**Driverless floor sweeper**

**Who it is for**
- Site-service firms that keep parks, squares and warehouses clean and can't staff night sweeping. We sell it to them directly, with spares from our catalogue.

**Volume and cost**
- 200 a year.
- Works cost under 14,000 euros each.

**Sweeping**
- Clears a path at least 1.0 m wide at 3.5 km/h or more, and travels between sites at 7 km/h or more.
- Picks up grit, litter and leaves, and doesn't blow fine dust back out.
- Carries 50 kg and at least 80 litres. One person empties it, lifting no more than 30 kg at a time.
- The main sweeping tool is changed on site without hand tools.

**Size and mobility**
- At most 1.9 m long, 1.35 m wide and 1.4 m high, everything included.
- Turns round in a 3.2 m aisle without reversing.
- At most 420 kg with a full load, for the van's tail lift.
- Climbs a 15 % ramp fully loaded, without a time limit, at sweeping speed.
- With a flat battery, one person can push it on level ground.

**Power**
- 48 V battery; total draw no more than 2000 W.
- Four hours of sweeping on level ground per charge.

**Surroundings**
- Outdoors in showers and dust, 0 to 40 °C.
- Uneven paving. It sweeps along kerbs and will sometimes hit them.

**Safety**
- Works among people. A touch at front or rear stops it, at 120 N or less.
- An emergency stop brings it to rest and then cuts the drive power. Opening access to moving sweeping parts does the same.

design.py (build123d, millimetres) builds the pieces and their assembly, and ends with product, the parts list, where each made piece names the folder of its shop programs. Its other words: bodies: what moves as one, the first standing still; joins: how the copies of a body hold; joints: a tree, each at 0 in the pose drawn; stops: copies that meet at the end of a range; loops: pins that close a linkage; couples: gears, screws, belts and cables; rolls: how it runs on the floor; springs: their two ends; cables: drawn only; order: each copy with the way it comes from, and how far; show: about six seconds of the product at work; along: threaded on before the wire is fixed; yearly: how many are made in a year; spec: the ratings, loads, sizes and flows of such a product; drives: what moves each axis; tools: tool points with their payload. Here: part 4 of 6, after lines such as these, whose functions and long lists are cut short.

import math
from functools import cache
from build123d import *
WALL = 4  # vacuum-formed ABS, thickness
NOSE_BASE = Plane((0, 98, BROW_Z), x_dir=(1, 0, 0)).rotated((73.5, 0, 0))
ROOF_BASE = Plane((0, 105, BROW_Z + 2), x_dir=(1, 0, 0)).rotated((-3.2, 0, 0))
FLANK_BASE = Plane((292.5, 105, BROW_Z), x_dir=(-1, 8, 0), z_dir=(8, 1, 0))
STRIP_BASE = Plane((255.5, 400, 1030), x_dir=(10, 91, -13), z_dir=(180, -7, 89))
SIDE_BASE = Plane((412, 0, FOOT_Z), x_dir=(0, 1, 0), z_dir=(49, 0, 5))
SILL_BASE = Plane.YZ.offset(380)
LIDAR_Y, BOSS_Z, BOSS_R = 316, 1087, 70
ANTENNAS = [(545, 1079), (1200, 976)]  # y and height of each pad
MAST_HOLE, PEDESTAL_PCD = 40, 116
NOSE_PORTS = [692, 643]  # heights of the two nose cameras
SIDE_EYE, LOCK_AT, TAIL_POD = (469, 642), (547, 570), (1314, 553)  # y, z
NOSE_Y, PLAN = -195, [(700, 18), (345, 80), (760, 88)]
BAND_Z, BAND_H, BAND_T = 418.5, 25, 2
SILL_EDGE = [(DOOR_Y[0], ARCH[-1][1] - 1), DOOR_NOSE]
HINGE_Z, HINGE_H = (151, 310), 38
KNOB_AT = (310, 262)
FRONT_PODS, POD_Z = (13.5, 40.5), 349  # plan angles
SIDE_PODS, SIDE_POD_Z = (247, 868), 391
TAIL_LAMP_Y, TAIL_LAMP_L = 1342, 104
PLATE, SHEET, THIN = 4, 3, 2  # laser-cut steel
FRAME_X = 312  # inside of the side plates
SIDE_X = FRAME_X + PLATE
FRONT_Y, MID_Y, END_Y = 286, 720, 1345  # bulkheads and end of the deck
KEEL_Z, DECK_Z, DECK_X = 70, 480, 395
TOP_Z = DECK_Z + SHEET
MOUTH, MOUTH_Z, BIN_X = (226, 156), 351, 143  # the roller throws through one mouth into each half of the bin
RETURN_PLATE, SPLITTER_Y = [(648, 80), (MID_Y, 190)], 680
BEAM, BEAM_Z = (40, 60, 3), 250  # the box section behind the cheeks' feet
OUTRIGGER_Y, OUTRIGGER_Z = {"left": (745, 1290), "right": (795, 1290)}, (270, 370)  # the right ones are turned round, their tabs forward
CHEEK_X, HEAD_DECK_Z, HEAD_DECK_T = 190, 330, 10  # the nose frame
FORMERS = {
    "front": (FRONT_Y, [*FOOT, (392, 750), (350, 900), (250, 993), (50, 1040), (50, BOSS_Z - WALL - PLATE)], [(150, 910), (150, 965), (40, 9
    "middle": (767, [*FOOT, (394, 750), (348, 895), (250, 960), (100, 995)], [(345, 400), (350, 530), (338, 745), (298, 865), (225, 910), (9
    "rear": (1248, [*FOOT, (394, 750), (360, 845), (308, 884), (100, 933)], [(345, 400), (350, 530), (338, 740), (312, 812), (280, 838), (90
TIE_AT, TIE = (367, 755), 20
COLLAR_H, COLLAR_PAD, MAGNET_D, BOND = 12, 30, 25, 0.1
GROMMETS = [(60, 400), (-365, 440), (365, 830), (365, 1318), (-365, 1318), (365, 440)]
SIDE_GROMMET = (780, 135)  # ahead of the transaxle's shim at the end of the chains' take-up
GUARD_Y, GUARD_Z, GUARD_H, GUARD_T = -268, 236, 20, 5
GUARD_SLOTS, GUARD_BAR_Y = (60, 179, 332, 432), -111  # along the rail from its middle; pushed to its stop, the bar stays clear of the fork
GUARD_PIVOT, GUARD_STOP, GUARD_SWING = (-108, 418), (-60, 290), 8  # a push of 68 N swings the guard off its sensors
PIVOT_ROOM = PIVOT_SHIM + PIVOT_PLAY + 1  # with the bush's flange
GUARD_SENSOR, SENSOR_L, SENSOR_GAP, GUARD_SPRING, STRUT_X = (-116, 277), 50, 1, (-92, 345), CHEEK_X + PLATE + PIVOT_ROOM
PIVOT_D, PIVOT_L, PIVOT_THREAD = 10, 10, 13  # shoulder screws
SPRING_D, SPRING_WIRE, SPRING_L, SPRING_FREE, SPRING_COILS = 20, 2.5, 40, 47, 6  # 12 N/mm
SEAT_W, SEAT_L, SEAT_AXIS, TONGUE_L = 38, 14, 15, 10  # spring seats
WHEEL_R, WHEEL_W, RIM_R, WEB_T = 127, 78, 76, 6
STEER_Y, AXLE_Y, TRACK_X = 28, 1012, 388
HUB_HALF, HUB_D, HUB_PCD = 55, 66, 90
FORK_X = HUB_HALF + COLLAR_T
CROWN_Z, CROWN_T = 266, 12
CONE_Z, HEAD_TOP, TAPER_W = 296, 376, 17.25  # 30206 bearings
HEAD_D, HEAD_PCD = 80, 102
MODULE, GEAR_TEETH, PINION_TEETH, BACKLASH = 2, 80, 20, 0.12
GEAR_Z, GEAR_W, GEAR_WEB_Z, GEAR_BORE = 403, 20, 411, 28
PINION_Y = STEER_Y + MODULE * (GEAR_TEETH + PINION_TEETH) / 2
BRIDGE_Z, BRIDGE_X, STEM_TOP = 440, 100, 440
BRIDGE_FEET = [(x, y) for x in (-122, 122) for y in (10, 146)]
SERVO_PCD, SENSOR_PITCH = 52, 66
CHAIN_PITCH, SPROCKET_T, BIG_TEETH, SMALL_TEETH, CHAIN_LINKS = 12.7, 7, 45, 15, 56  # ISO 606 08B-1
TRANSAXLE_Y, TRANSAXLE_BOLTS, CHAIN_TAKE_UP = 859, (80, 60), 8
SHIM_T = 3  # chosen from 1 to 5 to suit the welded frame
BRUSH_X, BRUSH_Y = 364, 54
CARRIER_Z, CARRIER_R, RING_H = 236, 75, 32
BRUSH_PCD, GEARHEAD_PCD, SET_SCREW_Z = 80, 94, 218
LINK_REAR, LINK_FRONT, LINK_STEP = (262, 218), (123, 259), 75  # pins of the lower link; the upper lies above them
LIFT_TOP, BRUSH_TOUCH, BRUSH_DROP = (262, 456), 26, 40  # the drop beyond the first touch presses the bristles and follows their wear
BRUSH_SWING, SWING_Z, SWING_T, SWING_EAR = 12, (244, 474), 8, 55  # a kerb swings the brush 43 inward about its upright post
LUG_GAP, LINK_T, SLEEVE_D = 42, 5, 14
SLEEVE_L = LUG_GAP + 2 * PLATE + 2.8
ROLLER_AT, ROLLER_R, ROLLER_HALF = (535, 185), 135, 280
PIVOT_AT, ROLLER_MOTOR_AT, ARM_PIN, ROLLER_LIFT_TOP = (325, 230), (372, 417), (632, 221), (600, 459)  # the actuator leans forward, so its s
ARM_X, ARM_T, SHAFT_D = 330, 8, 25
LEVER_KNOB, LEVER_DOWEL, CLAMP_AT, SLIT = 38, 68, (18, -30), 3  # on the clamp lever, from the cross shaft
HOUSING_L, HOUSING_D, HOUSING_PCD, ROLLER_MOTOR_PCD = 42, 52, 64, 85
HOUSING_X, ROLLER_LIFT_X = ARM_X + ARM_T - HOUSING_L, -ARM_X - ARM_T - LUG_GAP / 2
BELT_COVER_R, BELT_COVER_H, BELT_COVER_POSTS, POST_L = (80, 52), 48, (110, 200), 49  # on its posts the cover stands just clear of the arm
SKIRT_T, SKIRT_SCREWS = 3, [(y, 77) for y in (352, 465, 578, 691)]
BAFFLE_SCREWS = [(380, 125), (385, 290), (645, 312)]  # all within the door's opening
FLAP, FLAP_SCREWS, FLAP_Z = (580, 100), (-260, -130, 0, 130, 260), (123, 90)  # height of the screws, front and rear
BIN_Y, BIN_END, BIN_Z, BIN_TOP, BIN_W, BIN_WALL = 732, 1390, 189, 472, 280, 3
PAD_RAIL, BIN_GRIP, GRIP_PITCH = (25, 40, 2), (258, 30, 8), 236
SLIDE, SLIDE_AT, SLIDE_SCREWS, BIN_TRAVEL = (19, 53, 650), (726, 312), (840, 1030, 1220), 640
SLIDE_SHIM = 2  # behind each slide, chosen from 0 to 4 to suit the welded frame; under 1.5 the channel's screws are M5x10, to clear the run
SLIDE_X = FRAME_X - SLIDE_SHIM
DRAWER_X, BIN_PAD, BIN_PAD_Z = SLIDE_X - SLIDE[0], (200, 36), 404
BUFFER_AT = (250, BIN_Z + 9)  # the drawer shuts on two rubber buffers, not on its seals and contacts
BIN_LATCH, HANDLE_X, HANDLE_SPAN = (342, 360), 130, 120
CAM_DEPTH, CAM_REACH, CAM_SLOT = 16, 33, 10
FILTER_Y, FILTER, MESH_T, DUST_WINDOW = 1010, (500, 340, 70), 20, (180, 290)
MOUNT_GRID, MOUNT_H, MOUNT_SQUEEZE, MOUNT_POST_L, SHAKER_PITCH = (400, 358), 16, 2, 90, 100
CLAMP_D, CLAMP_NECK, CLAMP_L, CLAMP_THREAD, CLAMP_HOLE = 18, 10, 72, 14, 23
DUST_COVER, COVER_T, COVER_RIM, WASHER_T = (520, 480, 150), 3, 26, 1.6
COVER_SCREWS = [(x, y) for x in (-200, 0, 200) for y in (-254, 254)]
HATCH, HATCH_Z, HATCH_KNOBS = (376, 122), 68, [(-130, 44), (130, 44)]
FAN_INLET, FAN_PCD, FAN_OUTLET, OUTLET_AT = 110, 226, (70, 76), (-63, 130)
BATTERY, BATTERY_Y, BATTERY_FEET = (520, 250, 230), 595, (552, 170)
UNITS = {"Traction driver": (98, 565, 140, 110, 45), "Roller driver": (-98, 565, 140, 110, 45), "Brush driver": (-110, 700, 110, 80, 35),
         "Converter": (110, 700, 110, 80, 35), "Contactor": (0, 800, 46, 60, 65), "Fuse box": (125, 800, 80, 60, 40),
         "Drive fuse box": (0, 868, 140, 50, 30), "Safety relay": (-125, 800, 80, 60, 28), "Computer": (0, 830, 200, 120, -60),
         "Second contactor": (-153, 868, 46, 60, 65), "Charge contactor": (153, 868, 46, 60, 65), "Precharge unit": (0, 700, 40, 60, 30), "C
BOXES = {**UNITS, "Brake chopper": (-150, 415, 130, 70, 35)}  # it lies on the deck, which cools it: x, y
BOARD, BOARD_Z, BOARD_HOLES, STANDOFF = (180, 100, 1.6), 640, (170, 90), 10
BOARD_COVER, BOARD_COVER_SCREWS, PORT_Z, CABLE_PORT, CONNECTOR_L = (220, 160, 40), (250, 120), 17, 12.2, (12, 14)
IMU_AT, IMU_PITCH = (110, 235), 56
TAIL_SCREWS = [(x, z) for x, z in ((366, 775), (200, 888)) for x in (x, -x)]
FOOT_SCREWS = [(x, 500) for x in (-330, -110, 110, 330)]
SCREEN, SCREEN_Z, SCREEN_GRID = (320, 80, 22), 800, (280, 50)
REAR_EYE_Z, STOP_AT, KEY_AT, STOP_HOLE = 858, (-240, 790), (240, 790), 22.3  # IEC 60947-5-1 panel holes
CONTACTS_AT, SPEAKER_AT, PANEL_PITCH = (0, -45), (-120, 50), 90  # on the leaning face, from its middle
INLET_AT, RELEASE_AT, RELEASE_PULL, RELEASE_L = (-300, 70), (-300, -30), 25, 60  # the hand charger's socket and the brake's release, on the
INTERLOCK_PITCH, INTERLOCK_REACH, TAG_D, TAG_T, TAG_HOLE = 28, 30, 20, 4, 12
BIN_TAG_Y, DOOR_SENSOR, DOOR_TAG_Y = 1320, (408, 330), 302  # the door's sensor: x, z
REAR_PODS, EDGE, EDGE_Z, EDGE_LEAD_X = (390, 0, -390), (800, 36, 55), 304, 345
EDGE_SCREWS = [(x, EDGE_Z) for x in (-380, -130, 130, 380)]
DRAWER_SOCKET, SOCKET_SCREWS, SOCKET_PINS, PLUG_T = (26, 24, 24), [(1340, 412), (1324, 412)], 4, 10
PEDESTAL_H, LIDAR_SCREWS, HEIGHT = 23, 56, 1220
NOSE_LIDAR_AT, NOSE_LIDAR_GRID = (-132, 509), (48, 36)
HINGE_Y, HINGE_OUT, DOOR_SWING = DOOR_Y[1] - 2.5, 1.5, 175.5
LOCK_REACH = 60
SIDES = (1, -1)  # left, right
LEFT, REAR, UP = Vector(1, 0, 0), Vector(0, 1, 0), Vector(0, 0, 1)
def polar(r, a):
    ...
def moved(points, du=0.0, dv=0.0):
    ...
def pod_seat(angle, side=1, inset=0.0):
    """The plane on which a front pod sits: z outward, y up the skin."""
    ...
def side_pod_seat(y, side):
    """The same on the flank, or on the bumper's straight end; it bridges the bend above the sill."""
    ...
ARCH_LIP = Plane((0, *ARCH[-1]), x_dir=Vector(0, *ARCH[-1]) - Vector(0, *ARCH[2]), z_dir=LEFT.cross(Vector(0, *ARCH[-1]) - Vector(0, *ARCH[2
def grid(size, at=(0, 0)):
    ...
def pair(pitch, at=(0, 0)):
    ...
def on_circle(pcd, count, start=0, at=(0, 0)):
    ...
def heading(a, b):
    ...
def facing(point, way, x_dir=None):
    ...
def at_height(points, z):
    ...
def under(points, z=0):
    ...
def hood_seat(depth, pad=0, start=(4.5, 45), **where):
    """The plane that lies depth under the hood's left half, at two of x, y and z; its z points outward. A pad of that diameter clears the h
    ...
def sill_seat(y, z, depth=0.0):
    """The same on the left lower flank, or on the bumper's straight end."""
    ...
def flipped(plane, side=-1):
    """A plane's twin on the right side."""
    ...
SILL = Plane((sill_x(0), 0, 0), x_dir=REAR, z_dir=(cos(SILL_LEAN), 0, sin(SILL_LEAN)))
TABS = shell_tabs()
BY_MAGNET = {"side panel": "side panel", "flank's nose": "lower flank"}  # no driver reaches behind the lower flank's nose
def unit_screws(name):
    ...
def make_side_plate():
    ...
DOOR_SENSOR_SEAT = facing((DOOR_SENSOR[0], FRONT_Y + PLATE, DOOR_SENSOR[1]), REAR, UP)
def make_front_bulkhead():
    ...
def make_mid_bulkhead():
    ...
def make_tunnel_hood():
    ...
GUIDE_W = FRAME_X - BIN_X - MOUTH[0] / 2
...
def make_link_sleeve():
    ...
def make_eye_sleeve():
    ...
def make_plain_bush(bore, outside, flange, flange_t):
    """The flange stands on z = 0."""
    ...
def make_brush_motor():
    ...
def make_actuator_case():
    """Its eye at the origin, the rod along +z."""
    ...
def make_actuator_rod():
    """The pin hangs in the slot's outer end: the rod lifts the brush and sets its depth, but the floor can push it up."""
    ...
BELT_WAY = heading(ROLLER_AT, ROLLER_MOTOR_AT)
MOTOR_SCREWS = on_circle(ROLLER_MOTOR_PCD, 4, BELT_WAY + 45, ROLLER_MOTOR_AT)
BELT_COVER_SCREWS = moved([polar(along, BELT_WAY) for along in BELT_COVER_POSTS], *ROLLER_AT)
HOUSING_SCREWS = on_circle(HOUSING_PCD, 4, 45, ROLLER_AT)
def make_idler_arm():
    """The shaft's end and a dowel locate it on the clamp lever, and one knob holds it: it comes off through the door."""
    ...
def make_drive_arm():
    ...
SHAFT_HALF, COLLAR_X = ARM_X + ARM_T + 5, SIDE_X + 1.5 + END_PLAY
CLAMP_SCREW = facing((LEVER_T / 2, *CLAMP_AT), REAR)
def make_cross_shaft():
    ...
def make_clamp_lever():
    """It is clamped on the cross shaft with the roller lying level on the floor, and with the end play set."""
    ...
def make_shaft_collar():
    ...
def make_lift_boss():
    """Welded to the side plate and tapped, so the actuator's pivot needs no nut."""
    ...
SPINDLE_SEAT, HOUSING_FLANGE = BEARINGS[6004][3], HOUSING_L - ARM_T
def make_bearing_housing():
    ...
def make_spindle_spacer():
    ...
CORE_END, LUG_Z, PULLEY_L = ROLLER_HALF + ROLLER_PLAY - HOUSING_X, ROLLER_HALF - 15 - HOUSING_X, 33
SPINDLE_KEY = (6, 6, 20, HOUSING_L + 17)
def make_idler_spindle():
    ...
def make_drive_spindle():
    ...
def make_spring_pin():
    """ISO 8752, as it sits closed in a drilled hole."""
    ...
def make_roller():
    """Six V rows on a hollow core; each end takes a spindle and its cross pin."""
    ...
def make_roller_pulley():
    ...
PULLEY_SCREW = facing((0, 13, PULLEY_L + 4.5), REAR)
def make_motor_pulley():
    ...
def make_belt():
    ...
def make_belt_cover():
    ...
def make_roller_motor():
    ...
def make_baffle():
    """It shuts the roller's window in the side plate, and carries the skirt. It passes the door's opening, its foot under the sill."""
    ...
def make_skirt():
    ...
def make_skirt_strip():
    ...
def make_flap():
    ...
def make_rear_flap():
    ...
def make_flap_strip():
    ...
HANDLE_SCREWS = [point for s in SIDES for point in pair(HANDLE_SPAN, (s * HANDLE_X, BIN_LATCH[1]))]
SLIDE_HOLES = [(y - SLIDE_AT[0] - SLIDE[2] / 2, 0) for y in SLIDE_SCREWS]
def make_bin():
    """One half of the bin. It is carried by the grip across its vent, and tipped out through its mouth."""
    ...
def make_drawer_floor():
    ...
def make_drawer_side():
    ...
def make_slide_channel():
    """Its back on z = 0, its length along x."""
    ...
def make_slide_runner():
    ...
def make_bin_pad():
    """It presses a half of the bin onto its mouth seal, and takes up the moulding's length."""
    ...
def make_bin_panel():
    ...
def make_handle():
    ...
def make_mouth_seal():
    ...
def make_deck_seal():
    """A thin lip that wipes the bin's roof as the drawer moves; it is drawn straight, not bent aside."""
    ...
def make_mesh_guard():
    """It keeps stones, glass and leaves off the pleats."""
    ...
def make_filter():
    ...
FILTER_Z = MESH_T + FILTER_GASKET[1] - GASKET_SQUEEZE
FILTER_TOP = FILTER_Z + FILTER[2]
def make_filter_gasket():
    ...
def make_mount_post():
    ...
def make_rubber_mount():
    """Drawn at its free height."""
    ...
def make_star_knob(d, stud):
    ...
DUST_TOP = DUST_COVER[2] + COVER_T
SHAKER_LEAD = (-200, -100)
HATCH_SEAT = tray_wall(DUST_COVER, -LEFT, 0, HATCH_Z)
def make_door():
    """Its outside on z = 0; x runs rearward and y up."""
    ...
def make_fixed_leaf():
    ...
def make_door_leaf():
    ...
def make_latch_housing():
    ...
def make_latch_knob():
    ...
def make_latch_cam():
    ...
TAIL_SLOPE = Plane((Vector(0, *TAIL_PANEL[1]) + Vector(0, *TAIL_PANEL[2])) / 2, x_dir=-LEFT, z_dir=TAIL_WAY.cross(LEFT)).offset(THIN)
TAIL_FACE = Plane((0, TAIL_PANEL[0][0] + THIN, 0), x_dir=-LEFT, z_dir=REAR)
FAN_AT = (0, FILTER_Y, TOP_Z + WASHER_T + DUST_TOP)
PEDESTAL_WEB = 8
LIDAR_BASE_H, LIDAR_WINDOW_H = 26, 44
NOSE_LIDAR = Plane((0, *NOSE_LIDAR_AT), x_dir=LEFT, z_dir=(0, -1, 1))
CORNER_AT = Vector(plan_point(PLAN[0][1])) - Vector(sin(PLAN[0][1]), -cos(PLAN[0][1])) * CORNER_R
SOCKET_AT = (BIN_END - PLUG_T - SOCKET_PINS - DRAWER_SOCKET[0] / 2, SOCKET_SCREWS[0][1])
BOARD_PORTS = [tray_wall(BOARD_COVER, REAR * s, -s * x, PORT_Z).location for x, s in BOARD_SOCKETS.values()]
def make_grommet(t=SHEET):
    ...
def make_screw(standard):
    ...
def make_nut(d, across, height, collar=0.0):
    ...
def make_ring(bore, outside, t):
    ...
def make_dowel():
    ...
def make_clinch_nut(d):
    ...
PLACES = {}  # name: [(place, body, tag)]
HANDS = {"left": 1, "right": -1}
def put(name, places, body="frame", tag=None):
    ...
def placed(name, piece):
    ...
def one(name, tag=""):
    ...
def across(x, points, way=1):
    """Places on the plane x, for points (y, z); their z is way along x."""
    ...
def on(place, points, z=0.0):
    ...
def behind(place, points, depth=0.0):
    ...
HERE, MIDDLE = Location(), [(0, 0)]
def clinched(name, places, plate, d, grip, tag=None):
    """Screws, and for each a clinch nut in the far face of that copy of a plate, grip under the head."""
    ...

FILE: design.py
def place_frame():
    for name in ("Front bulkhead", "Mid bulkhead", "Tunnel hood", "Mouth splitter", "Deck", "Left cheek", "Right cheek", "Nose bow", "Front former", "Middle former", "Rear former"):
        put(name, [HERE])
    put("Steering deck", [(0, 0, HEAD_DECK_Z)])
    put("Mast shelf", [(0, LIDAR_Y, BOSS_Z - WALL - PLATE)])
    put("Axle tube", [facing((0, AXLE_Y, WHEEL_R), LEFT, -UP)])
    put("Cross beam", [(0, FRONT_Y + PLATE + BEAM[0] / 2, BEAM_Z + BEAM[1] / 2)])
    put("Return plate", [Pos(0, *RETURN_PLATE[1]) * Rot(heading(*RETURN_PLATE), 0, 0)])
    for hand, s in HANDS.items():
        turn, corner = Rot(0, 0, 90 - 90 * s), Vector(s, 1, 0).normalized()
        put("Side plate", [(FRAME_X if s > 0 else -SIDE_X, 0, 0)], tag=hand)
        put("Outrigger", [Pos(0, y + PLATE / 2, 0) * turn for y in OUTRIGGER_Y[hand]], tag=hand)
        put("Mouth guide", [facing(Vector(s * (FRAME_X - GUIDE_W / 2), MID_Y - GUIDE_W / 2) + corner * THIN * (s < 0), corner * s, (-s, 1, 0))], tag=hand)
        put("Swing lug", [(s * BRUSH_X, POST_Y, z) for z in (SWING_Z[0] - 1 - PLATE, SWING_Z[1] + SWING_T + PIVOT_ROOM)], tag=hand)
        put("Tie tube", [facing((s * TIE_AT[0], FORMERS[which][0] + SHEET, TIE_AT[1]), REAR, LEFT * s) for which in ("front", "middle")], tag=hand)
        put("Lock post", [Pos(0, LOCK_AT[0]) * turn * Pos(0, -LOCK_AT[0])], tag=hand)
        clinched("Lock post screw", [(s * x, y, TOP_Z + PLATE) for x, y in POST_SCREWS], "Deck-1", 6, PLATE + SHEET, hand)
    put("Grommet", at_height(GROMMETS, DECK_Z))
    put("Side grommet", across(FRAME_X, [SIDE_GROMMET]))


def spring_ends(which, s):
    """The ends of a return spring: on the part that swings, and on the frame."""
    x, y, z = (STRUT_X + PLATE + SEAT_AXIS, *GUARD_SPRING) if which == "guard" else (BRUSH_X - SWING_EAR, FRONT_Y - SEAT_L - SPRING_L, SWING_Z[1] + SWING_T / 2)
    return Vector(s * x, y, z), Vector(s * x, y + SPRING_L, z)


SPRINGS = {"guard": "Guard spring", "post": "Return spring"}


def place_spring(which, hand, s):
    front, rear = spring_ends(which, s)
    put(SPRINGS[which], [facing(front, REAR, LEFT)], tag=f"{which} {hand}")
    put("Spring seat", [facing(rear, UP * s, LEFT * -s)], tag=f"{which} {hand}")


def place_guard():
    put("Guard rail", [(0, 0, GUARD_Z)], "guard")
    put("Guard bar", [(0, GUARD_BAR_Y, GUARD_Z)], "guard")
    for hand, s in HANDS.items():
        put("Guard strut", [(s * (STRUT_X + PLATE / 2) - PLATE / 2, 0, 0)], "guard", hand)
        put("Spring seat", [facing(spring_ends("guard", s)[0], UP * s, LEFT * s)], "guard", f"strut {hand}")
        put("Pivot bush", across(s * STRUT_X, [GUARD_PIVOT], -s), "guard", f"strut {hand}")
        put("Shoulder screw", across(s * (CHEEK_X + PLATE), [GUARD_PIVOT, GUARD_STOP], s), tag=f"guard {hand}")
        put("Guard nut", across(s * CHEEK_X, [GUARD_PIVOT, GUARD_STOP], -s), tag=hand)
        put("Pivot shim", across(s * (CHEEK_X + PLATE), [GUARD_PIVOT], s), tag=f"guard {hand}")
        put("Guard sensor", across(s * (STRUT_X - SENSOR_GAP), [GUARD_SENSOR], s), tag=hand)
        put("Thin nut", across(s * CHEEK_X, [GUARD_SENSOR], -s), tag=f"guard {hand}")
        place_spring("guard", hand, s)


WHEELS = {"front": facing((0, STEER_Y, WHEEL_R), LEFT, REAR), **{hand: across(s * TRACK_X, [(AXLE_Y, WHEEL_R)], s)[0] for hand, s in HANDS.items()}}


def place_wheels():
    for which, at in WHEELS.items():
        wheel, axle = f"{which} wheel", "fork" if which == "front" else "frame"
        seats = [at * Pos(0, 0, z) for z in (-HUB_HALF, HUB_SEAT)]
        put("Hub", [at], wheel)
        put("Wheel", [at], wheel)
        put("Wheel bolt", on(at, on_circle(HUB_PCD, 4, 45), WEB_T / 2), wheel)
        put("Hub bearing outer ring", seats, wheel)
        put("Hub bearing inner ring", seats, axle, which)
        put("Hub spacer", on(at, MIDDLE, -HUB_SEAT), axle, which)
        put("Hub collar", on(at, MIDDLE, HUB_HALF) + behind(at, MIDDLE, HUB_HALF) * (which == "front"), axle, which)
        put("Axle nut", on(at, MIDDLE, AXLE_END if which == "front" else FORK_X), axle, which)
    put("Transaxle", [(0, TRANSAXLE_Y, WHEEL_R)])
    for hand, s in HANDS.items():
        at, output = WHEELS[hand], facing((s * SPROCKET_X, TRANSAXLE_Y, WHEEL_R), LEFT * s, -REAR)
        put("Stub axle", [at], tag=hand)
        put("Wheel sprocket", on(at, MIDDLE, -HUB_HALF), f"{hand} wheel")
        put("Sprocket screw", behind(at, on_circle(HUB_PCD, 4), HUB_HALF), f"{hand} wheel")
        for name, x in (("Transaxle washer", SIDE_X), ("Transaxle bolt", SIDE_X + WASHER_T)):
            put(name, across(s * x, grid(TRANSAXLE_BOLTS, (TRANSAXLE_Y, WHEEL_R)), s), tag=hand)
        put("Transaxle shim", [facing((s * (FLANGE_X + SHIM_T / 2), TRANSAXLE_Y, WHEEL_R), LEFT, REAR)], tag=hand)
        put("Transaxle shaft", [output], f"{hand} output")
        put("Drive sprocket", [output], f"{hand} output")
        put("End washer", on(output, MIDDLE, 25), f"{hand} output")
        put("End screw", on(output, MIDDLE, 27), f"{hand} output")
        put("Chain", across(s * (SPROCKET_X + SPROCKET_T / 2), [(AXLE_Y, WHEEL_R)]), tag=hand)


def place_steering():
    axis, pinion = Pos(0, STEER_Y, 0), Pos(0, PINION_Y, 0) * Rot(0, 0, 180 / PINION_TEETH)
    bearings = [axis * Pos(0, 0, CONE_Z), axis * Pos(0, 0, HEAD_TOP) * Rot(180, 0, 0)]
    for name, x in (("Fork leg", FORK_X), ("Axle plate", FORK_X + PLATE)):
        put(name, [facing((s * x, STEER_Y, WHEEL_R), LEFT * s, REAR * s) for s in SIDES], "fork")
    for name, z in (("Fork crown", CROWN_Z), ("Stem", 0), ("Steering gear", 0), ("Stem washer", GEAR_WEB_Z), ("Stem nut", GEAR_WEB_Z + 3), ("Angle magnet", STEM_TOP)):
        put(name, on(axis, MIDDLE, z), "fork")
    put("Front axle", [WHEELS["front"]], "fork")
    put("Stem key", [axis * key_place(STEM_KEY, GEAR_BORE).location], "fork")
    put("Head bearing cone", bearings, "fork")
    put("Head bearing cup", bearings)
    put("Head seal", on(axis, MIDDLE, HEAD_FOOT))
    put("Top seal", behind(axis, MIDDLE, -HEAD_RIM))
    put("Steering head", [axis])
    put("Head screw", on(axis, on_circle(HEAD_PCD, 6), HEAD_DECK_Z + HEAD_DECK_T))
    put("Motor bridge", [HERE])
    put("Bridge screw", at_height(BRIDGE_FEET, HEAD_DECK_Z + HEAD_DECK_T + PLATE))
    put("Steering servo", [(0, PINION_Y, BRIDGE_Z)])
    put("Servo screw", under(on_circle(SERVO_PCD, 4, 45, (0, PINION_Y)), BRIDGE_Z - PLATE))
    put("Servo shaft", on(pinion, MIDDLE, BRIDGE_Z), "pinion")
    put("Steering pinion", [pinion], "pinion")
    put("Hub set screw", on(pinion * PINION_SCREW, MIDDLE, -1), "pinion")
    put("Angle sensor", on(axis, MIDDLE, BRIDGE_Z))
    put("Sensor screw", on(axis, pair(SENSOR_PITCH), BRIDGE_Z + 4), tag="angle")


def place_actuator(name, x, top, eye):
    way = Vector(0, *eye) - Vector(0, *top)
    put("Actuator case", [facing((x, *top), way, LEFT)], f"{name} case")
    put("Actuator rod", [facing((x, *eye), -way, LEFT)], f"{name} rod")

def place_brush(hand, s):
    x, post, carrier, brush = s * BRUSH_X, f"{hand} post", f"{hand} carrier", f"{hand} brush"
    axis, clocked = Pos(x, BRUSH_Y, 0), Pos(x, BRUSH_Y, 0) * Rot(0, 0, 90 - 90 * s)
    hub, lug = clocked * Rot(0, 0, -90), LUG_GAP / 2 + PLATE
    ends = [facing((x, POST_Y, SWING_Z[0]), -UP, LEFT), facing((x, POST_Y, SWING_Z[1] + SWING_T), UP, LEFT)]
    put("Anchor lug", [(x + k * (LUG_GAP + PLATE) / 2, 0, 0) for k in SIDES], post)
    put("Post web", [(x, POST_Y, SWING_Z[0])], post)
    put("Post head", [facing((x, POST_Y, SWING_Z[1] + SWING_T / 2), UP * s, LEFT * s)], post)
    put("Shoulder screw", ends, post)
    put("Pivot bush", [at for end, room in zip(ends, (1, PIVOT_ROOM)) for at in behind(end, MIDDLE, -room)], tag=f"lug {hand}")
    put("Pivot shim", ends[1:], post)
    place_spring("post", hand, s)
    put("Carrier plate", on(axis, MIDDLE, CARRIER_Z), carrier)
    put("Guard ring", on(clocked, MIDDLE, CARRIER_Z), carrier)
    put("Carrier lug", [(x + k * (LUG_GAP + PLATE) / 2, 0, 0) for k in SIDES], carrier)
    put("Brush motor", on(axis, MIDDLE, CARRIER_Z + PLATE), carrier)
    put("Brush motor screw", behind(axis, on_circle(GEARHEAD_PCD, 4, 45), -CARRIER_Z), carrier)
    put("Brush motor shaft", on(hub, MIDDLE, CARRIER_Z + PLATE), brush)
    put("Brush hub", [hub], brush)
    put("Brush set screw", on(hub * BRUSH_HUB_SCREW, MIDDLE, -0.5), brush)
    put("Side brush", [hub], brush)
    put("Brush screw", behind(hub, on_circle(BRUSH_PCD, 4, 45), 8 - DISC_TOP), brush)
    for pins, body in ((REAR_PINS, post), (FRONT_PINS, carrier)):
        put("Link bush", [at for k in SIDES for at in across(x + k * lug, pins, k)], body)
    for level, rear, front in zip(("lower", "upper"), REAR_PINS, FRONT_PINS):
        link, ends = f"{hand} {level} link", [Vector(0, *rear), Vector(0, *front)]
        put("Link bar", [facing((ends[0] + ends[1]) / 2 + LEFT * (x + k * SLEEVE_L / 2), LEFT * k, ends[0] - ends[1]) for k in (s, -s)], link)
        put("Link sleeve", across(x - SLEEVE_L / 2, [rear, front]), link)
        put("Link bolt", across(x + s * (SLEEVE_L / 2 + LINK_T), [rear, front], s), link)
        put("Pin nut", across(x - s * (SLEEVE_L / 2 + LINK_T), [rear, front], -s), link)
    put("Eye sleeve", across(x - LUG_GAP / 2, [LIFT_TOP]), post, f"{hand} top")
    put("Eye bolt", across(x + s * lug, [LIFT_TOP], s), post)
    put("Pin nut", across(x - s * lug, [LIFT_TOP], -s), post, f"{hand} top")
    place_actuator(f"{hand} lift", x, LIFT_TOP, LINK_FRONT)


def place_roller():
    arms, pivot, outside = "roller arms", Pos(0, *PIVOT_AT), ARM_X + ARM_T
    put("Cross shaft", [pivot], arms)
    put("Drive arm", [pivot * Pos(-outside, 0, 0)], arms)
    put("Idler arm", [pivot * Pos(ARM_X, 0, 0)], arms)
    put("Shaft collar", across(-COLLAR_X, [PIVOT_AT], -1), arms)
    put("Clamp lever", [pivot * Pos(COLLAR_X, 0, 0)], arms)
    put("Clamp screw", [pivot * Pos(COLLAR_X, 0, 0) * CLAMP_SCREW], arms)
    put("Lever dowel", across(COLLAR_X, moved([PIVOT_AT], 0, LEVER_DOWEL)), arms)
    put("Arm knob", across(outside, moved([PIVOT_AT], 0, LEVER_KNOB)), arms)
    put("Roller", across(0, [ROLLER_AT]), "roller")
    for hand, s in HANDS.items():
        end = across(s * HOUSING_X, [ROLLER_AT], s)[0]
        seats, tip = [end * Pos(0, 0, z) for z in (0, HOUSING_L - SPINDLE_SEAT)], HOUSING_L + PULLEY_L * (s < 0)
        put("Shaft bush", across(s * SIDE_X, [PIVOT_AT], s), tag=hand)
        put("Bearing housing", [end], arms, hand)
        put("Housing screw", across(s * outside, HOUSING_SCREWS, s), arms, hand)
        put("Spindle bearing outer ring", seats, arms, hand)
        put("Spindle bearing inner ring", seats, "roller", hand)
        put("Spindle spacer", on(end, MIDDLE, SPINDLE_SEAT), "roller", hand)
        put("Idler spindle" if s > 0 else "Drive spindle", [end], "roller")
        put("Cross pin", [end * facing((-30, 0, LUG_Z), LEFT)], "roller", hand)
        put("End washer", on(end, MIDDLE, tip), "roller", f"{hand} spindle")
        put("End screw", on(end, MIDDLE, tip + 2), "roller", f"{hand} spindle")
        put("Baffle", [(s * (SIDE_X + SHEET / 2), 0, 0)], tag=hand)
        clinched("Star knob" if s > 0 else "Baffle screw", across(s * (SIDE_X + SHEET), BAFFLE_SCREWS, s), one("Side plate", hand), 6, SHEET + PLATE, hand)
        put("Skirt", [(s * (SIDE_X + SHEET + SKIRT_T / 2), 0, 0)], tag=hand)
        put("Skirt strip", [(s * (SIDE_X + 1.5 * SHEET + SKIRT_T), 0, 0)], tag=hand)
        clinched("Skirt screw", across(s * (SIDE_X + 2 * SHEET + SKIRT_T), SKIRT_SCREWS, s), one("Baffle", hand), 6, 2 * SHEET + SKIRT_T, hand)
    put("Spindle key", [end * key_place(SPINDLE_KEY, 20).location], "roller")
    put("Roller pulley", on(end, MIDDLE, HOUSING_L), "roller")
    belt_way = (0, *polar(1, BELT_WAY))
    motor, pulley_at = facing((-ARM_X, *ROLLER_MOTOR_AT), LEFT, belt_way), facing((-outside, *ROLLER_MOTOR_AT), -LEFT, belt_way)
    put("Roller motor", [motor], arms)
    put("Roller motor screw", across(-outside, MOTOR_SCREWS, -1), arms)
    put("Roller motor shaft", [motor], "roller rotor")
    put("Motor pulley", [pulley_at], "roller rotor")
    put("Hub set screw", [pulley_at * PULLEY_SCREW], "roller rotor")
    put("Belt cover", [facing((BELT_COVER_H - POST_L - outside, *ROLLER_AT), -LEFT, belt_way)], arms)
    for name, height in (("Cover post", 0), ("Cover washer", POST_L + COVER_T), ("Belt cover screw", POST_L + COVER_T + WASHER_T)):
        put(name, across(-outside - height, BELT_COVER_SCREWS, -1), arms, "belt")
    put("Belt", [(-outside - (PULLEY_L + 3) / 2, 0, 0)], arms)
    for point, body, tag, bolt in ((ARM_PIN, arms, "arm pin", "Arm pin bolt"), (ROLLER_LIFT_TOP, "frame", "roller top", "Lift bolt")):
        put("Eye sleeve", across(-outside, [point], -1), body, tag)
        put("Eye washer", across(-outside - LUG_GAP, [point], -1), body, tag)
        put(bolt, across(-outside - LUG_GAP - 2, [point], -1), body)
    put("Jam nut", across(-ARM_X, [ARM_PIN]), arms)
    put("Lift boss", across(-SIDE_X, [ROLLER_LIFT_TOP], -1))
    place_actuator("roller lift", ROLLER_LIFT_X, ROLLER_LIFT_TOP, ARM_PIN)
    for tag, at in (("Front", facing((0, FRONT_Y, FLAP_Z[0]), -REAR, LEFT)), ("Mid", facing((0, MID_Y + PLATE, FLAP_Z[1]), REAR, -LEFT))):
        put("Flap" if tag == "Front" else "Rear flap", [at])
        put("Flap strip", on(at, MIDDLE, SKIRT_T), tag=tag)
        clinched("Flap screw", on(at, [(x, 0) for x in FLAP_SCREWS], SKIRT_T + SHEET), f"{tag} bulkhead-1", 6, SHEET + SKIRT_T + PLATE)


LATCHES = {"door": SILL.location * Pos(KNOB_AT), **{f"bin {hand}": facing((s * BIN_LATCH[0], BIN_END + THIN, BIN_LATCH[1]), REAR, LEFT * s) for hand, s in HANDS.items()}}
SILL_LIP = Plane(SILL.location * Pos((Vector(SILL_EDGE[0]) + Vector(SILL_EDGE[1])) / 2 - UP * (WALL + BOND)) * Rot(0, 0, heading(*SILL_EDGE)) * Rot(-90, 0, 0))
HINGES = [SILL.location * facing((HINGE_Y, z, HINGE_OUT), -REAR, LEFT) for z in HINGE_Z]


def place_bin():
    deck = Pos(0, FILTER_Y, TOP_Z)
    put("Drawer floor", [HERE], "bin")
    put("Bin panel", [HERE], "bin")
    for hand, s in HANDS.items():
        slide = facing((s * SLIDE_X, SLIDE_AT[0] + SLIDE[2] / 2, SLIDE_AT[1]), LEFT * -s, REAR)
        put("Bin", [(s * BIN_X, 0, 0)], "bin", hand)
        put("Bin grip", [(s * BIN_X, FILTER_Y, BIN_TOP - BIN_WALL - BIN_GRIP[2])], "bin", hand)
        for name, z in (("Grip washer", BIN_TOP), ("Grip screw", BIN_TOP + WASHER_T)):
            put(name, at_height(pair(GRIP_PITCH, (s * BIN_X, FILTER_Y)), z), "bin", hand)
        put("Bin tag", [(s * BIN_X, BIN_TAG_Y, BIN_TOP)], "bin", hand)
        put("Pad rail", across(s * BIN_X, [(BIN_END - SHEET - PAD_RAIL[0] / 2, BIN_PAD_Z)]), "bin", hand)
        put("Bin pad", [facing((s * BIN_X, BIN_END - SHEET - PAD_RAIL[0], BIN_PAD_Z), -REAR, LEFT)], "bin", hand)
        put("Drawer side", [(s * (DRAWER_X - SHEET / 2), 0, 0)], "bin", hand)
        put("Slide channel", [slide], tag=hand)
        put("Slide runner", [slide], "bin", hand)
        put("Slide shim", [(s * (SLIDE_X + SLIDE_SHIM / 2), 0, 0)], tag=hand)
        put("Channel screw", behind(slide, SLIDE_HOLES, SLIDE_SHIM + PLATE), tag=hand)
        put("Slide screw", on(slide, SLIDE_HOLES, SLIDE[0] + SHEET), "bin", f"runner {hand}")
        put("Mouth seal", [facing((s * BIN_X, MID_Y + PLATE, MOUTH_Z), REAR, LEFT)], tag=hand)
        put("Drawer buffer", [facing((s * BUFFER_AT[0], MID_Y + PLATE, BUFFER_AT[1]), -REAR)], tag=hand)
        put("Deck seal", under([(s * BIN_X, FILTER_Y)], DECK_Z), tag=hand)
    put("Handle", [facing((s * HANDLE_X, BIN_END + THIN, BIN_LATCH[1]), REAR, LEFT) for s in SIDES], "bin")
    put("Handle screw", [facing((x, BIN_END - SHEET, z), -REAR) for x, z in HANDLE_SCREWS], "bin")
    put("Door", [SILL.location], "door")
    put("Hinge fixed leaf", HINGES)
    put("Hinge door leaf", HINGES, "door")
    for (which, at), wall in zip(LATCHES.items(), (WALL, THIN, THIN)):
        put("Latch housing", [at], which.split()[0], which)
        put("Latch nut", behind(at, MIDDLE, wall), which.split()[0], which)
        put("Latch knob", [at], f"{which} latch")
        put("Latch cam", on(at, MIDDLE, -CAM_DEPTH - PLATE), f"{which} latch")
        put("Cam screw", behind(at, MIDDLE, CAM_DEPTH + PLATE), f"{which} latch")
    put("Mesh guard", [deck])
    put("Filter gasket", on(deck, MIDDLE, MESH_T))
    put("Filter", on(deck, MIDDLE, FILTER_Z))
    clinched("Mount post", on(deck, grid(MOUNT_GRID)), "Deck-1", 6, SHEET)
    put("Rubber mount", on(deck, grid(MOUNT_GRID), FILTER_TOP + SHEET))
    put("Clamp spindle", on(deck, grid(MOUNT_GRID), MOUNT_POST_L))
    put("Star knob", on(deck, grid(MOUNT_GRID), MOUNT_POST_L + CLAMP_L), tag="clamp")
    put("Shaker frame", on(deck, MIDDLE, FILTER_TOP))
    put("Shaker stud", on(deck, pair(SHAKER_PITCH), FILTER_TOP))
    put("Shaker motor", on(deck, MIDDLE, FILTER_TOP + SHEET))
    put("Shaker nut", on(deck, pair(SHAKER_PITCH), FILTER_TOP + SHEET + 5))
    cover = deck * Pos(0, 0, WASHER_T)
    put("Cover gasket", [deck])
    put("Dust cover", [cover])
    put("Spindle grommet", on(cover, grid(MOUNT_GRID), DUST_COVER[2]))
    put("Panel connector", on(cover, [SHAKER_LEAD], DUST_TOP + BOND / 2), tag="dust")
    put("Thin nut", behind(cover, [SHAKER_LEAD], -DUST_COVER[2]), tag="dust")
    put("Cover washer", on(deck, COVER_SCREWS), tag="stop")
    put("Cover washer", on(cover, COVER_SCREWS, COVER_T), tag="dust")
    clinched("Dust cover screw", on(cover, COVER_SCREWS, COVER_T + WASHER_T), "Deck-1", 6, COVER_T + 2 * WASHER_T + SHEET)
    hatch = cover * HATCH_SEAT.location
    put("Rivet nut", on(hatch, HATCH_KNOBS))
    put("Hatch gasket", [hatch])
    put("Filter hatch", on(hatch, MIDDLE, WASHER_T))
    put("Star knob", on(hatch, HATCH_KNOBS, WASHER_T + SHEET), tag="hatch")
    put("Exhaust duct", [HERE])
    put("Fan housing", [FAN_AT])
    put("Fan impeller", [FAN_AT], "impeller")
    put("Fan screw", behind(Location(FAN_AT), on_circle(FAN_PCD, 3, 30), COVER_T))


def on_former(x, z, rear):
    return facing((x, FRONT_Y + SHEET * rear, z), REAR if rear else -REAR, -LEFT if rear else LEFT)


def place_electrics():
    put("Battery", [(0, BATTERY_Y, TOP_Z)])
    for hand, s in HANDS.items():
        clinched("Battery screw", [(x, y, TOP_Z + 5) for x, y in grid(BATTERY_FEET, (0, BATTERY_Y)) if x * s > 0], "Deck-1", 6, 5 + SHEET, hand)
    for name, (x, z, _, _, depth) in UNITS.items():
        put(name, [on_former(x, z, depth > 0)])
        clinched("Unit screw", [on_former(u, v, depth > 0) * Pos(0, 0, 5) for u, v in unit_screws(name)], "Front former-1", 5, 5 + SHEET, "rear" if depth > 0 else "front")
    board = on_former(0, BOARD_Z, False)
    put("Standoff", on(board, grid(BOARD_HOLES), -SHEET))
    put("Control board", on(board, MIDDLE, STANDOFF - SHEET))
    put("Board screw", on(board, grid(BOARD_HOLES), STANDOFF - SHEET + BOARD[2]))
    cover = board * Pos(0, 0, WASHER_T)
    put("Board gasket", [board])
    put("Cover washer", on(board, grid(BOARD_COVER_SCREWS)), tag="board")
    put("Board cover", [cover])
    put("Panel connector", [cover * port * Pos(0, 0, BOND / 2) for port in BOARD_PORTS], tag="board")
    put("Thin nut", [nut for port in BOARD_PORTS for nut in behind(cover * port, MIDDLE, COVER_T)], tag="board")
    clinched("Board cover screw", on(cover, grid(BOARD_COVER_SCREWS), COVER_T), "Front former-1", 5, COVER_T + WASHER_T + SHEET)
    put("Inertial unit", at_height([IMU_AT], HEAD_DECK_Z + HEAD_DECK_T))
    put("Sensor screw", at_height(pair(IMU_PITCH, IMU_AT), HEAD_DECK_Z + HEAD_DECK_T + 4), tag="inertial")
    face, slope = TAIL_FACE.location, TAIL_SLOPE.location
    put("Tail panel", [HERE])
    clinched("Tail screw", on(face, TAIL_SCREWS), "Rear former-1", 5, THIN + SHEET)
    clinched("Tail screw", [facing((x, END_Y + THIN, z), REAR) for x, z in FOOT_SCREWS], "Deck-1", 5, THIN + SHEET)
    put("Screen", on(face, [(0, SCREEN_Z)]))
    put("Charge contacts", on(slope, [CONTACTS_AT]))
    put("Speaker", behind(slope, [SPEAKER_AT], THIN))
    put("Fitting screw", behind(face, grid(SCREEN_GRID, (0, SCREEN_Z)), THIN) + behind(slope, pair(PANEL_PITCH, CONTACTS_AT), THIN) + on(slope, pair(PANEL_PITCH, SPEAKER_AT)))
    put("Stop button", on(face, [STOP_AT]))
    put("Key switch", on(face, [KEY_AT]))
    put("Switch nut", behind(face, [STOP_AT, KEY_AT], THIN))
    put("Camera", on(face, [(0, REAR_EYE_Z)], 2), tag="tail")
    put("Charge inlet", on(slope, [INLET_AT]))
    put("Release housing", on(slope, [RELEASE_AT]))
    put("Release handle", on(slope, [RELEASE_AT]), "brake release")
    put("Switch nut", behind(slope, [INLET_AT, RELEASE_AT], THIN))
    put("Brake chopper", [(*BOXES["Brake chopper"][:2], TOP_Z)])
    clinched("Unit screw", at_height(unit_screws("Brake chopper"), TOP_Z + 5), "Deck-1", 5, 5 + SHEET, "deck")


def place_safety():
    for hand, s in HANDS.items():
        at = Pos(s * BIN_X, BIN_TAG_Y - INTERLOCK_REACH, TOP_Z)
        put("Interlock sensor", [at], tag=hand)
        clinched("Unit screw", on(at, pair(INTERLOCK_PITCH), 5), "Deck-1", 5, 5 + SHEET, "deck")
    put("Interlock sensor", [DOOR_SENSOR_SEAT], tag="door")
    clinched("Door sensor screw", on(DOOR_SENSOR_SEAT, pair(INTERLOCK_PITCH), 5), "Front bulkhead-1", 5, 5 + PLATE)
    put("Door tag", behind(SILL.location, [(DOOR_TAG_Y, DOOR_SENSOR[1])], WALL + BOND), "door")
    put("Rear edge", [facing((0, BIN_END + THIN, EDGE_Z), REAR, LEFT)], "bin")
    put("Edge screw", [facing((x, BIN_END - SHEET * (abs(x) < DRAWER_X), z), -REAR) for x, z in EDGE_SCREWS], "bin")
    for name in ("Pod boss", "Ultrasonic pod"):
        put(name, [facing((x, BIN_END + THIN + BOND, SIDE_POD_Z), REAR, LEFT) for x in REAR_PODS], "bin", "bin panel")
    put("Drawer socket", across(SIDE_X, [SOCKET_AT]))
    put("Socket screw", across(SIDE_X + 4, SOCKET_SCREWS))
    put("Drawer plug", [facing((SIDE_X + DRAWER_SOCKET[2] / 2, BIN_END, SOCKET_AT[1]), -REAR, LEFT)], "bin")


SHELLS = {"front flank": FLANK_BASE, "shoulder strip": STRIP_BASE, "side panel": SIDE_BASE, "lower flank": SILL_BASE}


def place_shells():
    put("Nose", [NOSE_BASE.location])
    put("Roof", [ROOF_BASE.location])
    for name in ("Roof seal", "Left nose seal", "Right nose seal", "Bumper"):
        put(name, [HERE])
    put("Arch lip", [ARCH_LIP.location, ARCH_LIP.location * Pos(0, 0, WALL) * Rot(180, 0, 0)], tag="bumper")
    put("Sill lip", [SILL_LIP.location], "door")
    put("Sill lip", [flipped(SILL_LIP).location * Pos(2 * WALL, 0)], tag="right")
    put("Centre band", [Pos(0, NOSE_Y + PLAN[0][0], BAND_Z) * Rot(0, 0, -90)])
    eye = Plane(hood_seat(WALL, y=SIDE_EYE[0], z=SIDE_EYE[1], start=(4.5, 20)).origin, x_dir=REAR, z_dir=SIDE_BASE.z_dir).offset(WALL + 0.4)
    for hand, s in HANDS.items():
        def tag(shell):
            return f"{hand} {shell}" if shell in SHELLS else shell

        for shell, base in SHELLS.items():
            put(f"{hand} {shell}".capitalize(), [flipped(base, s).location])
        seats = [(plate, shell, flipped(seat, s).location) for plate, shell, seat, _ in TABS]
        seats += [("outrigger", "lower flank", at * seat.location) for at, _, own in PLACES["Outrigger"] if own == hand for seat in OUTRIGGER_SEATS]
        for plate, shell, at in seats:
            if shell in BY_MAGNET:
                put("Panel magnet", [at], tag=f"{hand} {BY_MAGNET[shell]} {plate}")
            else:
                put("Bonding collar", [at], tag=tag(shell))
                put("Shell screw", behind(at, MIDDLE, SHEET if plate in (*FORMERS, "bow") else PLATE), tag=tag(shell))
        pods = [("bumper", pod_seat(a, s, -1.5 * BOND)) for a in FRONT_PODS] + [(shell, side_pod_seat(y, s)) for shell, y in zip(("bumper", "lower flank"), SIDE_PODS)]
        for shell, seat in [*pods, ("side panel", flipped(hood_seat(-BOND, y=TAIL_POD[0], z=TAIL_POD[1], start=(8.3, 15)), s))]:
            put("Pod boss", [seat.location], tag=tag(shell))
            put("Ultrasonic pod", [seat.location], tag=tag(shell))
        corner = Pos(0, 0, BAND_Z) * Rot(0, 90 - 90 * s, 0) * Pos(CORNER_AT) * Rot(0, 0, -90)
        put("Corner band", [corner], tag=hand)
        put("Front lamp", [corner], tag=hand)
        put("Tail lamp", [flipped(sill_seat(TAIL_LAMP_Y, BAND_Z, -BOND), s).location], tag=hand)
        put("Side camera", [flipped(eye, s).location], tag=hand)
        clinched("Panel lock", [flipped(LOCK_SEAT.offset(WALL + 0.3), s).location], one("Lock post", hand), 6, WALL + 0.3 + LOCK_REACH + PLATE, hand)
    lenses = [facing(hood_seat(WALL, x=0, z=z, start=(1.4, 88)).origin - REAR * 6.8, -REAR, LEFT) for z in NOSE_PORTS]
    put("Camera", lenses, tag="nose")
    put("Lens ring", lenses[:1])
    put("Lidar cowl", [HERE])
    put("Nose lidar", [NOSE_LIDAR.location])
    put("Nose lidar screw", behind(NOSE_LIDAR.location, grid(NOSE_LIDAR_GRID), WALL))
    mast = Pos(0, LIDAR_Y, BOSS_Z)
    put("Pedestal", [mast])
    clinched("Pedestal screw", on(mast, on_circle(PEDESTAL_PCD, 4, 45), 9), "Mast shelf-1", 6, 9 + WALL + PLATE)
    put("Lidar base", on(mast, MIDDLE, PEDESTAL_H))
    put("Lidar window", on(mast, MIDDLE, PEDESTAL_H + LIDAR_BASE_H))
    put("Lidar screw", behind(mast, pair(LIDAR_SCREWS), PEDESTAL_WEB - PEDESTAL_H))
    put("Lidar cap", under([(0, LIDAR_Y)], HEIGHT - THIN))
    put("Antenna", [(0, y, z + BOND) for y, z in ANTENNAS])


place_frame()
place_guard()
place_wheels()
place_steering()
place_brush("left", 1)
place_brush("right", -1)
place_roller()
place_bin()
place_electrics()
place_shells()
place_safety()

# Screws without a lock nut have a pre-applied locking patch, DIN 267-28.
SCREWS = {
    "Lock post screw": "ISO4762 M6x12", "Wheel bolt": "ISO4762 M8x20", "Sprocket screw": "ISO4762 M8x20", "Transaxle bolt": "ISO4017 M8x20",
    "End screw": "ISO4762 M8x16", "Head screw": "ISO4762 M8x20", "Bridge screw": "ISO4762 M8x16", "Servo screw": "ISO4762 M5x12", "Hub set screw": "ISO4026 M5x6",
    "Sensor screw": "ISO4762 M4x8", "Brush motor screw": "ISO4762 M6x12", "Brush set screw": "ISO4026 M6x12", "Brush screw": "ISO4762 M8x20", "Link bolt": "ISO4762 M10x80",
    "Eye bolt": "ISO4017 M10x65", "Arm pin bolt": "ISO4017 M10x60", "Lift bolt": "ISO4017 M10x65", "Clamp screw": "ISO4762 M6x35", "Housing screw": "ISO4762 M6x16", "Roller motor screw": "ISO4762 M6x16",
    "Baffle screw": "ISO4762 M6x12", "Skirt screw": "ISO7380 M6x14", "Flap screw": "ISO7380 M6x14", "Handle screw": "ISO7380 M8x16", "Slide screw": "ISO7380 M5x10", "Cam screw": "ISO7380 M5x10",
    "Grip screw": "ISO7380 M6x12", "Channel screw": "ISO7380 M5x12", "Dust cover screw": "ISO7380 M6x14", "Fan screw": "ISO7380 M5x12", "Battery screw": "ISO4762 M6x12", "Unit screw": "ISO4762 M5x10",
    "Board screw": "ISO4762 M3x6", "Board cover screw": "ISO7380 M5x10", "Tail screw": "ISO7380 M5x8", "Fitting screw": "ISO7380 M5x10",
    "Door sensor screw": "ISO4762 M5x12", "Edge screw": "ISO7380 M5x10", "Socket screw": "ISO4762 M4x8", "Nose lidar screw": "ISO4762 M4x10", "Pedestal screw": "ISO4762 M6x25", "Lidar screw": "ISO4762 M5x16", "Belt cover screw": "ISO4762 M6x60"}


def screwed(name):
    return placed(name, make_screw(SCREWS[name]))


if __name__ == "__main__":
    assembly = Compound(children=[
        *placed("Front bulkhead", make_front_bulkhead()),  # Front bulkhead
        *placed("Mid bulkhead", make_mid_bulkhead()),  # Mid bulkhead
        *placed("Tunnel hood", make_tunnel_hood()),  # Tunnel hood
        *placed("Mouth guide", make_mouth_guide()),  # Mouth guide

        *placed("Mouth splitter", make_mouth_splitter()),  # Mouth splitter
        *placed("Return plate", make_return_plate()),  # Return plate
        *placed("Cross beam", make_cross_beam()),  # Cross beam
        *placed("Deck", make_deck()),  # Deck
        *placed("Left cheek", make_left_cheek()),  # Left cheek
        *placed("Right cheek", make_right_cheek()),  # Right cheek
        *placed("Nose bow", make_nose_bow()),  # Nose bow
        *placed("Front former", make_front_former()),  # Front former
        *placed("Middle former", make_middle_former()),  # Middle former
        *placed("Rear former", make_rear_former()),  # Rear former
        *placed("Steering deck", make_steering_deck()),  # Steering deck
        *placed("Mast shelf", make_mast_shelf()),  # Mast shelf
        *placed("Axle tube", make_axle_tube()),  # Axle tube
        *placed("Guard rail", make_guard_rail()),  # Guard rail
        *placed("Guard bar", make_guard_bar()),  # Guard bar
        *placed("Side plate", make_side_plate()),  # Side plate
        *placed("Outrigger", make_outrigger()),  # Outrigger
        *placed("Clinch nut M5", make_clinch_nut(5)),  # Clinch nut M5
        *placed("Clinch nut M6", make_clinch_nut(6)),  # Clinch nut M6
        *placed("Swing lug", make_swing_lug()),  # Swing lug
        *placed("Anchor lug", make_anchor_lug()),  # Anchor lug
        *placed("Post head", make_post_head()),  # Post head
        *placed("Post web", make_post_web()),  # Post web
        *placed("Tie tube", make_tie_tube()),  # Tie tube
        *placed("Guard strut", make_guard_strut()),  # Guard strut
        *placed("Spring seat", make_spring_seat()),  # Spring seat
        *placed("Return spring", make_return_spring()),  # Return spring
        *placed("Guard spring", make_guard_spring()),  # Guard spring
        *placed("Pivot bush", make_plain_bush(PIVOT_D, PIVOT_D + 2, 18, 1)),  # Pivot bush
        *placed("Shoulder screw", make_shoulder_screw()),  # Shoulder screw
        *placed("Guard nut", make_nut(8, 13, 6.8, 2.4)),  # Guard nut
        *placed("Guard sensor", make_guard_sensor()),  # Guard sensor
        *placed("Thin nut", make_nut(12, 18, 6)),  # Thin nut
        *placed("Lock post", make_lock_post()),  # Lock post
        *screwed("Lock post screw"),  # Lock post screw
        *placed("Grommet", make_grommet()),  # Grommet
        *placed("Side grommet", make_grommet(PLATE)),  # Side grommet
        *placed("Hub", make_hub()),  # Hub
        *placed("Wheel", make_wheel()),  # Wheel
        *screwed("Wheel bolt"),  # Wheel bolt
        *placed("Hub bearing outer ring", make_outer_ring(6205)),  # Hub bearing outer ring
        *placed("Hub bearing inner ring", make_inner_ring(6205)),  # Hub bearing inner ring
        *placed("Hub spacer", make_hub_spacer()),  # Hub spacer
        *placed("Hub collar", make_hub_collar()),  # Hub collar
        *placed("Axle nut", make_nut(20, 30, 18, 6)),  # Axle nut
        *placed("Transaxle", make_transaxle()),  # Transaxle
        *placed("Transaxle shim", make_transaxle_shim()),  # Transaxle shim
        *placed("Stub axle", make_stub_axle()),  # Stub axle
        *placed("Wheel sprocket", make_wheel_sprocket()),  # Wheel sprocket
        *screwed("Sprocket screw"),  # Sprocket screw
        *screwed("Transaxle bolt"),  # Transaxle bolt
        *placed("Transaxle washer", make_ring(8.4, 16, WASHER_T)),  # Transaxle washer
        *placed("Transaxle shaft", make_transaxle_shaft()),  # Transaxle shaft
        *placed("Drive sprocket", make_drive_sprocket()),  # Drive sprocket
        *placed("End washer", make_ring(8.4, 24, 2)),  # End washer
        *screwed("End screw"),  # End screw
        *placed("Chain", make_chain()),  # Chain
        *placed("Fork leg", make_fork_leg()),  # Fork leg
        *placed("Axle plate", make_axle_plate()),  # Axle plate
        *placed("Fork crown", make_fork_crown()),  # Fork crown
        *placed("Stem", make_stem()),  # Stem
        *placed("Steering gear", make_steering_gear()),  # Steering gear
        *placed("Stem washer", make_ring(21, 37, 3)),  # Stem washer
        *placed("Stem nut", make_nut(20, 30, 18, 6)),  # Stem nut
        *placed("Angle magnet", make_ring(0, 6, 3)),  # Angle magnet
        *placed("Front axle", make_front_axle()),  # Front axle
        *placed("Stem key", make_key(STEM_KEY)),  # Stem key
        *placed("Head bearing cone", make_taper_cone()),  # Head bearing cone
        *placed("Head bearing cup", make_taper_cup()),  # Head bearing cup
        *placed("Head seal", make_shaft_seal(40)),  # Head seal
        *placed("Top seal", make_shaft_seal(42)),  # Top seal
        *placed("Steering head", make_steering_head()),  # Steering head
        *screwed("Head screw"),  # Head screw
        *placed("Motor bridge", make_motor_bridge()),  # Motor bridge
        *screwed("Bridge screw"),  # Bridge screw
        *placed("Steering servo", make_servo()),  # Steering servo
        *screwed("Servo screw"),  # Servo screw
        *placed("Servo shaft", make_motor_shaft(14, 38, 25)),  # Servo shaft
        *placed("Steering pinion", make_steering_pinion()),  # Steering pinion
        *screwed("Hub set screw"),  # Hub set screw
        *placed("Angle sensor", make_angle_sensor()),  # Angle sensor
        *screwed("Sensor screw"),  # Sensor screw
        *placed("Carrier plate", make_carrier_plate()),  # Carrier plate
        *placed("Guard ring", make_guard_ring()),  # Guard ring
        *placed("Carrier lug", make_carrier_lug()),  # Carrier lug
        *placed("Brush motor", make_brush_motor()),  # Brush motor
        *screwed("Brush motor screw"),  # Brush motor screw
        *placed("Brush motor shaft", make_motor_shaft(15, 42, 25)),  # Brush motor shaft
        *placed("Brush hub", make_brush_hub()),  # Brush hub
        *screwed("Brush set screw"),  # Brush set screw
        *placed("Side brush", make_side_brush()),  # Side brush
        *screwed("Brush screw"),  # Brush screw
        *placed("Link bush", make_plain_bush(SLEEVE_D, 16, 22, 1)),  # Link bush
        *placed("Link bar", make_link_bar()),  # Link bar
        *placed("Link sleeve", make_link_sleeve()),  # Link sleeve
        *screwed("Link bolt"),  # Link bolt
        *placed("Pin nut", make_nut(10, 16, 8.4, 3)),  # Pin nut
        *placed("Eye sleeve", make_eye_sleeve()),  # Eye sleeve
        *screwed("Eye bolt"),  # Eye bolt
        *placed("Actuator case", make_actuator_case()),  # Actuator case
        *placed("Actuator rod", make_actuator_rod()),  # Actuator rod
        *placed("Cross shaft", make_cross_shaft()),  # Cross shaft
        *placed("Drive arm", make_drive_arm()),  # Drive arm
        *placed("Idler arm", make_idler_arm()),  # Idler arm
        *placed("Clamp lever", make_clamp_lever()),  # Clamp lever
        *screwed("Clamp screw"),  # Clamp screw
        *placed("Lever dowel", make_dowel()),  # Lever dowel
        *placed("Arm knob", make_star_knob(8, 18)),  # Arm knob
        *placed("Star knob", make_star_knob(6, 12)),  # Star knob
        *placed("Roller", make_roller()),  # Roller
        *placed("Shaft bush", make_plain_bush(SHAFT_D, SHAFT_D + 3, 35, 1.5)),  # Shaft bush
        *placed("Shaft collar", make_shaft_collar()),  # Shaft collar
        *placed("Bearing housing", make_bearing_housing()),  # Bearing housing
        *screwed("Housing screw"),  # Housing screw
        *placed("Spindle bearing outer ring", make_outer_ring(6004)),  # Spindle bearing outer ring
        *placed("Spindle bearing inner ring", make_inner_ring(6004)),  # Spindle bearing inner ring
        *placed("Spindle spacer", make_spindle_spacer()),  # Spindle spacer
        *placed("Idler spindle", make_idler_spindle()),  # Idler spindle
        *placed("Cross pin", make_spring_pin()),  # Cross pin
        *placed("Baffle", make_baffle()),  # Baffle
        *screwed("Baffle screw"),  # Baffle screw
        *placed("Skirt", make_skirt()),  # Skirt
        *placed("Skirt strip", make_skirt_strip()),  # Skirt strip
        *screwed("Skirt screw"),  # Skirt screw
        *placed("Drive spindle", make_drive_spindle()),  # Drive spindle
        *placed("Spindle key", make_key(SPINDLE_KEY)),  # Spindle key
        *placed("Roller pulley", make_roller_pulley()),  # Roller pulley
        *placed("Roller motor", make_roller_motor()),  # Roller motor
        *screwed("Roller motor screw"),  # Roller motor screw
        *placed("Roller motor shaft", make_motor_shaft(14, 50, 30)),  # Roller motor shaft
        *placed("Motor pulley", make_motor_pulley()),  # Motor pulley
        *placed("Belt cover", make_belt_cover()),  # Belt cover
        *placed("Cover post", make_ring(6.4, 12, POST_L)),  # Cover post
        *placed("Cover washer", make_ring(6.4, 12, WASHER_T)),  # Cover washer
        *screwed("Belt cover screw"),  # Belt cover screw
        *placed("Belt", make_belt()),  # Belt
        *placed("Eye washer", make_ring(10.5, 20, 2)),  # Eye washer
        *screwed("Arm pin bolt"),  # Arm pin bolt
        *placed("Jam nut", make_nut(10, 16, 5)),  # Jam nut
        *screwed("Lift bolt"),  # Lift bolt
        *placed("Lift boss", make_lift_boss()),  # Lift boss
        *placed("Flap", make_flap()),  # Flap
        *placed("Rear flap", make_rear_flap()),  # Rear flap
        *placed("Flap strip", make_flap_strip()),  # Flap strip
        *screwed("Flap screw"),  # Flap screw
        *placed("Bin", make_bin()),  # Bin
        *placed("Drawer floor", make_drawer_floor()),  # Drawer floor
        *placed("Drawer side", make_drawer_side()),  # Drawer side
        *placed("Bin pad", make_bin_pad()),  # Bin pad
        *placed("Slide channel", make_slide_channel()),  # Slide channel
        *placed("Slide runner", make_slide_runner()),  # Slide runner
        *screwed("Slide screw"),  # Slide screw
        *placed("Bin panel", make_bin_panel()),  # Bin panel
        *placed("Handle", make_handle()),  # Handle
        *screwed("Handle screw"),  # Handle screw
        *placed("Door", make_door()),  # Door
        *placed("Hinge fixed leaf", make_fixed_leaf()),  # Hinge fixed leaf
        *placed("Hinge door leaf", make_door_leaf()),  # Hinge door leaf
        *placed("Latch housing", make_latch_housing()),  # Latch housing
        *placed("Latch nut", make_nut(16, 24, 8)),  # Latch nut
        *placed("Latch knob", make_latch_knob()),  # Latch knob
        *placed("Latch cam", make_latch_cam()),  # Latch cam
        *screwed("Cam screw"),  # Cam screw
        *placed("Mouth seal", make_mouth_seal()),  # Mouth seal
        *placed("Deck seal", make_deck_seal()),  # Deck seal
        *placed("Mesh guard", make_mesh_guard()),  # Mesh guard
        *placed("Filter", make_filter()),  # Filter
        *placed("Mount post", make_mount_post()),  # Mount post
        *placed("Rubber mount", make_rubber_mount()),  # Rubber mount
        *placed("Filter gasket", make_filter_gasket()),  # Filter gasket
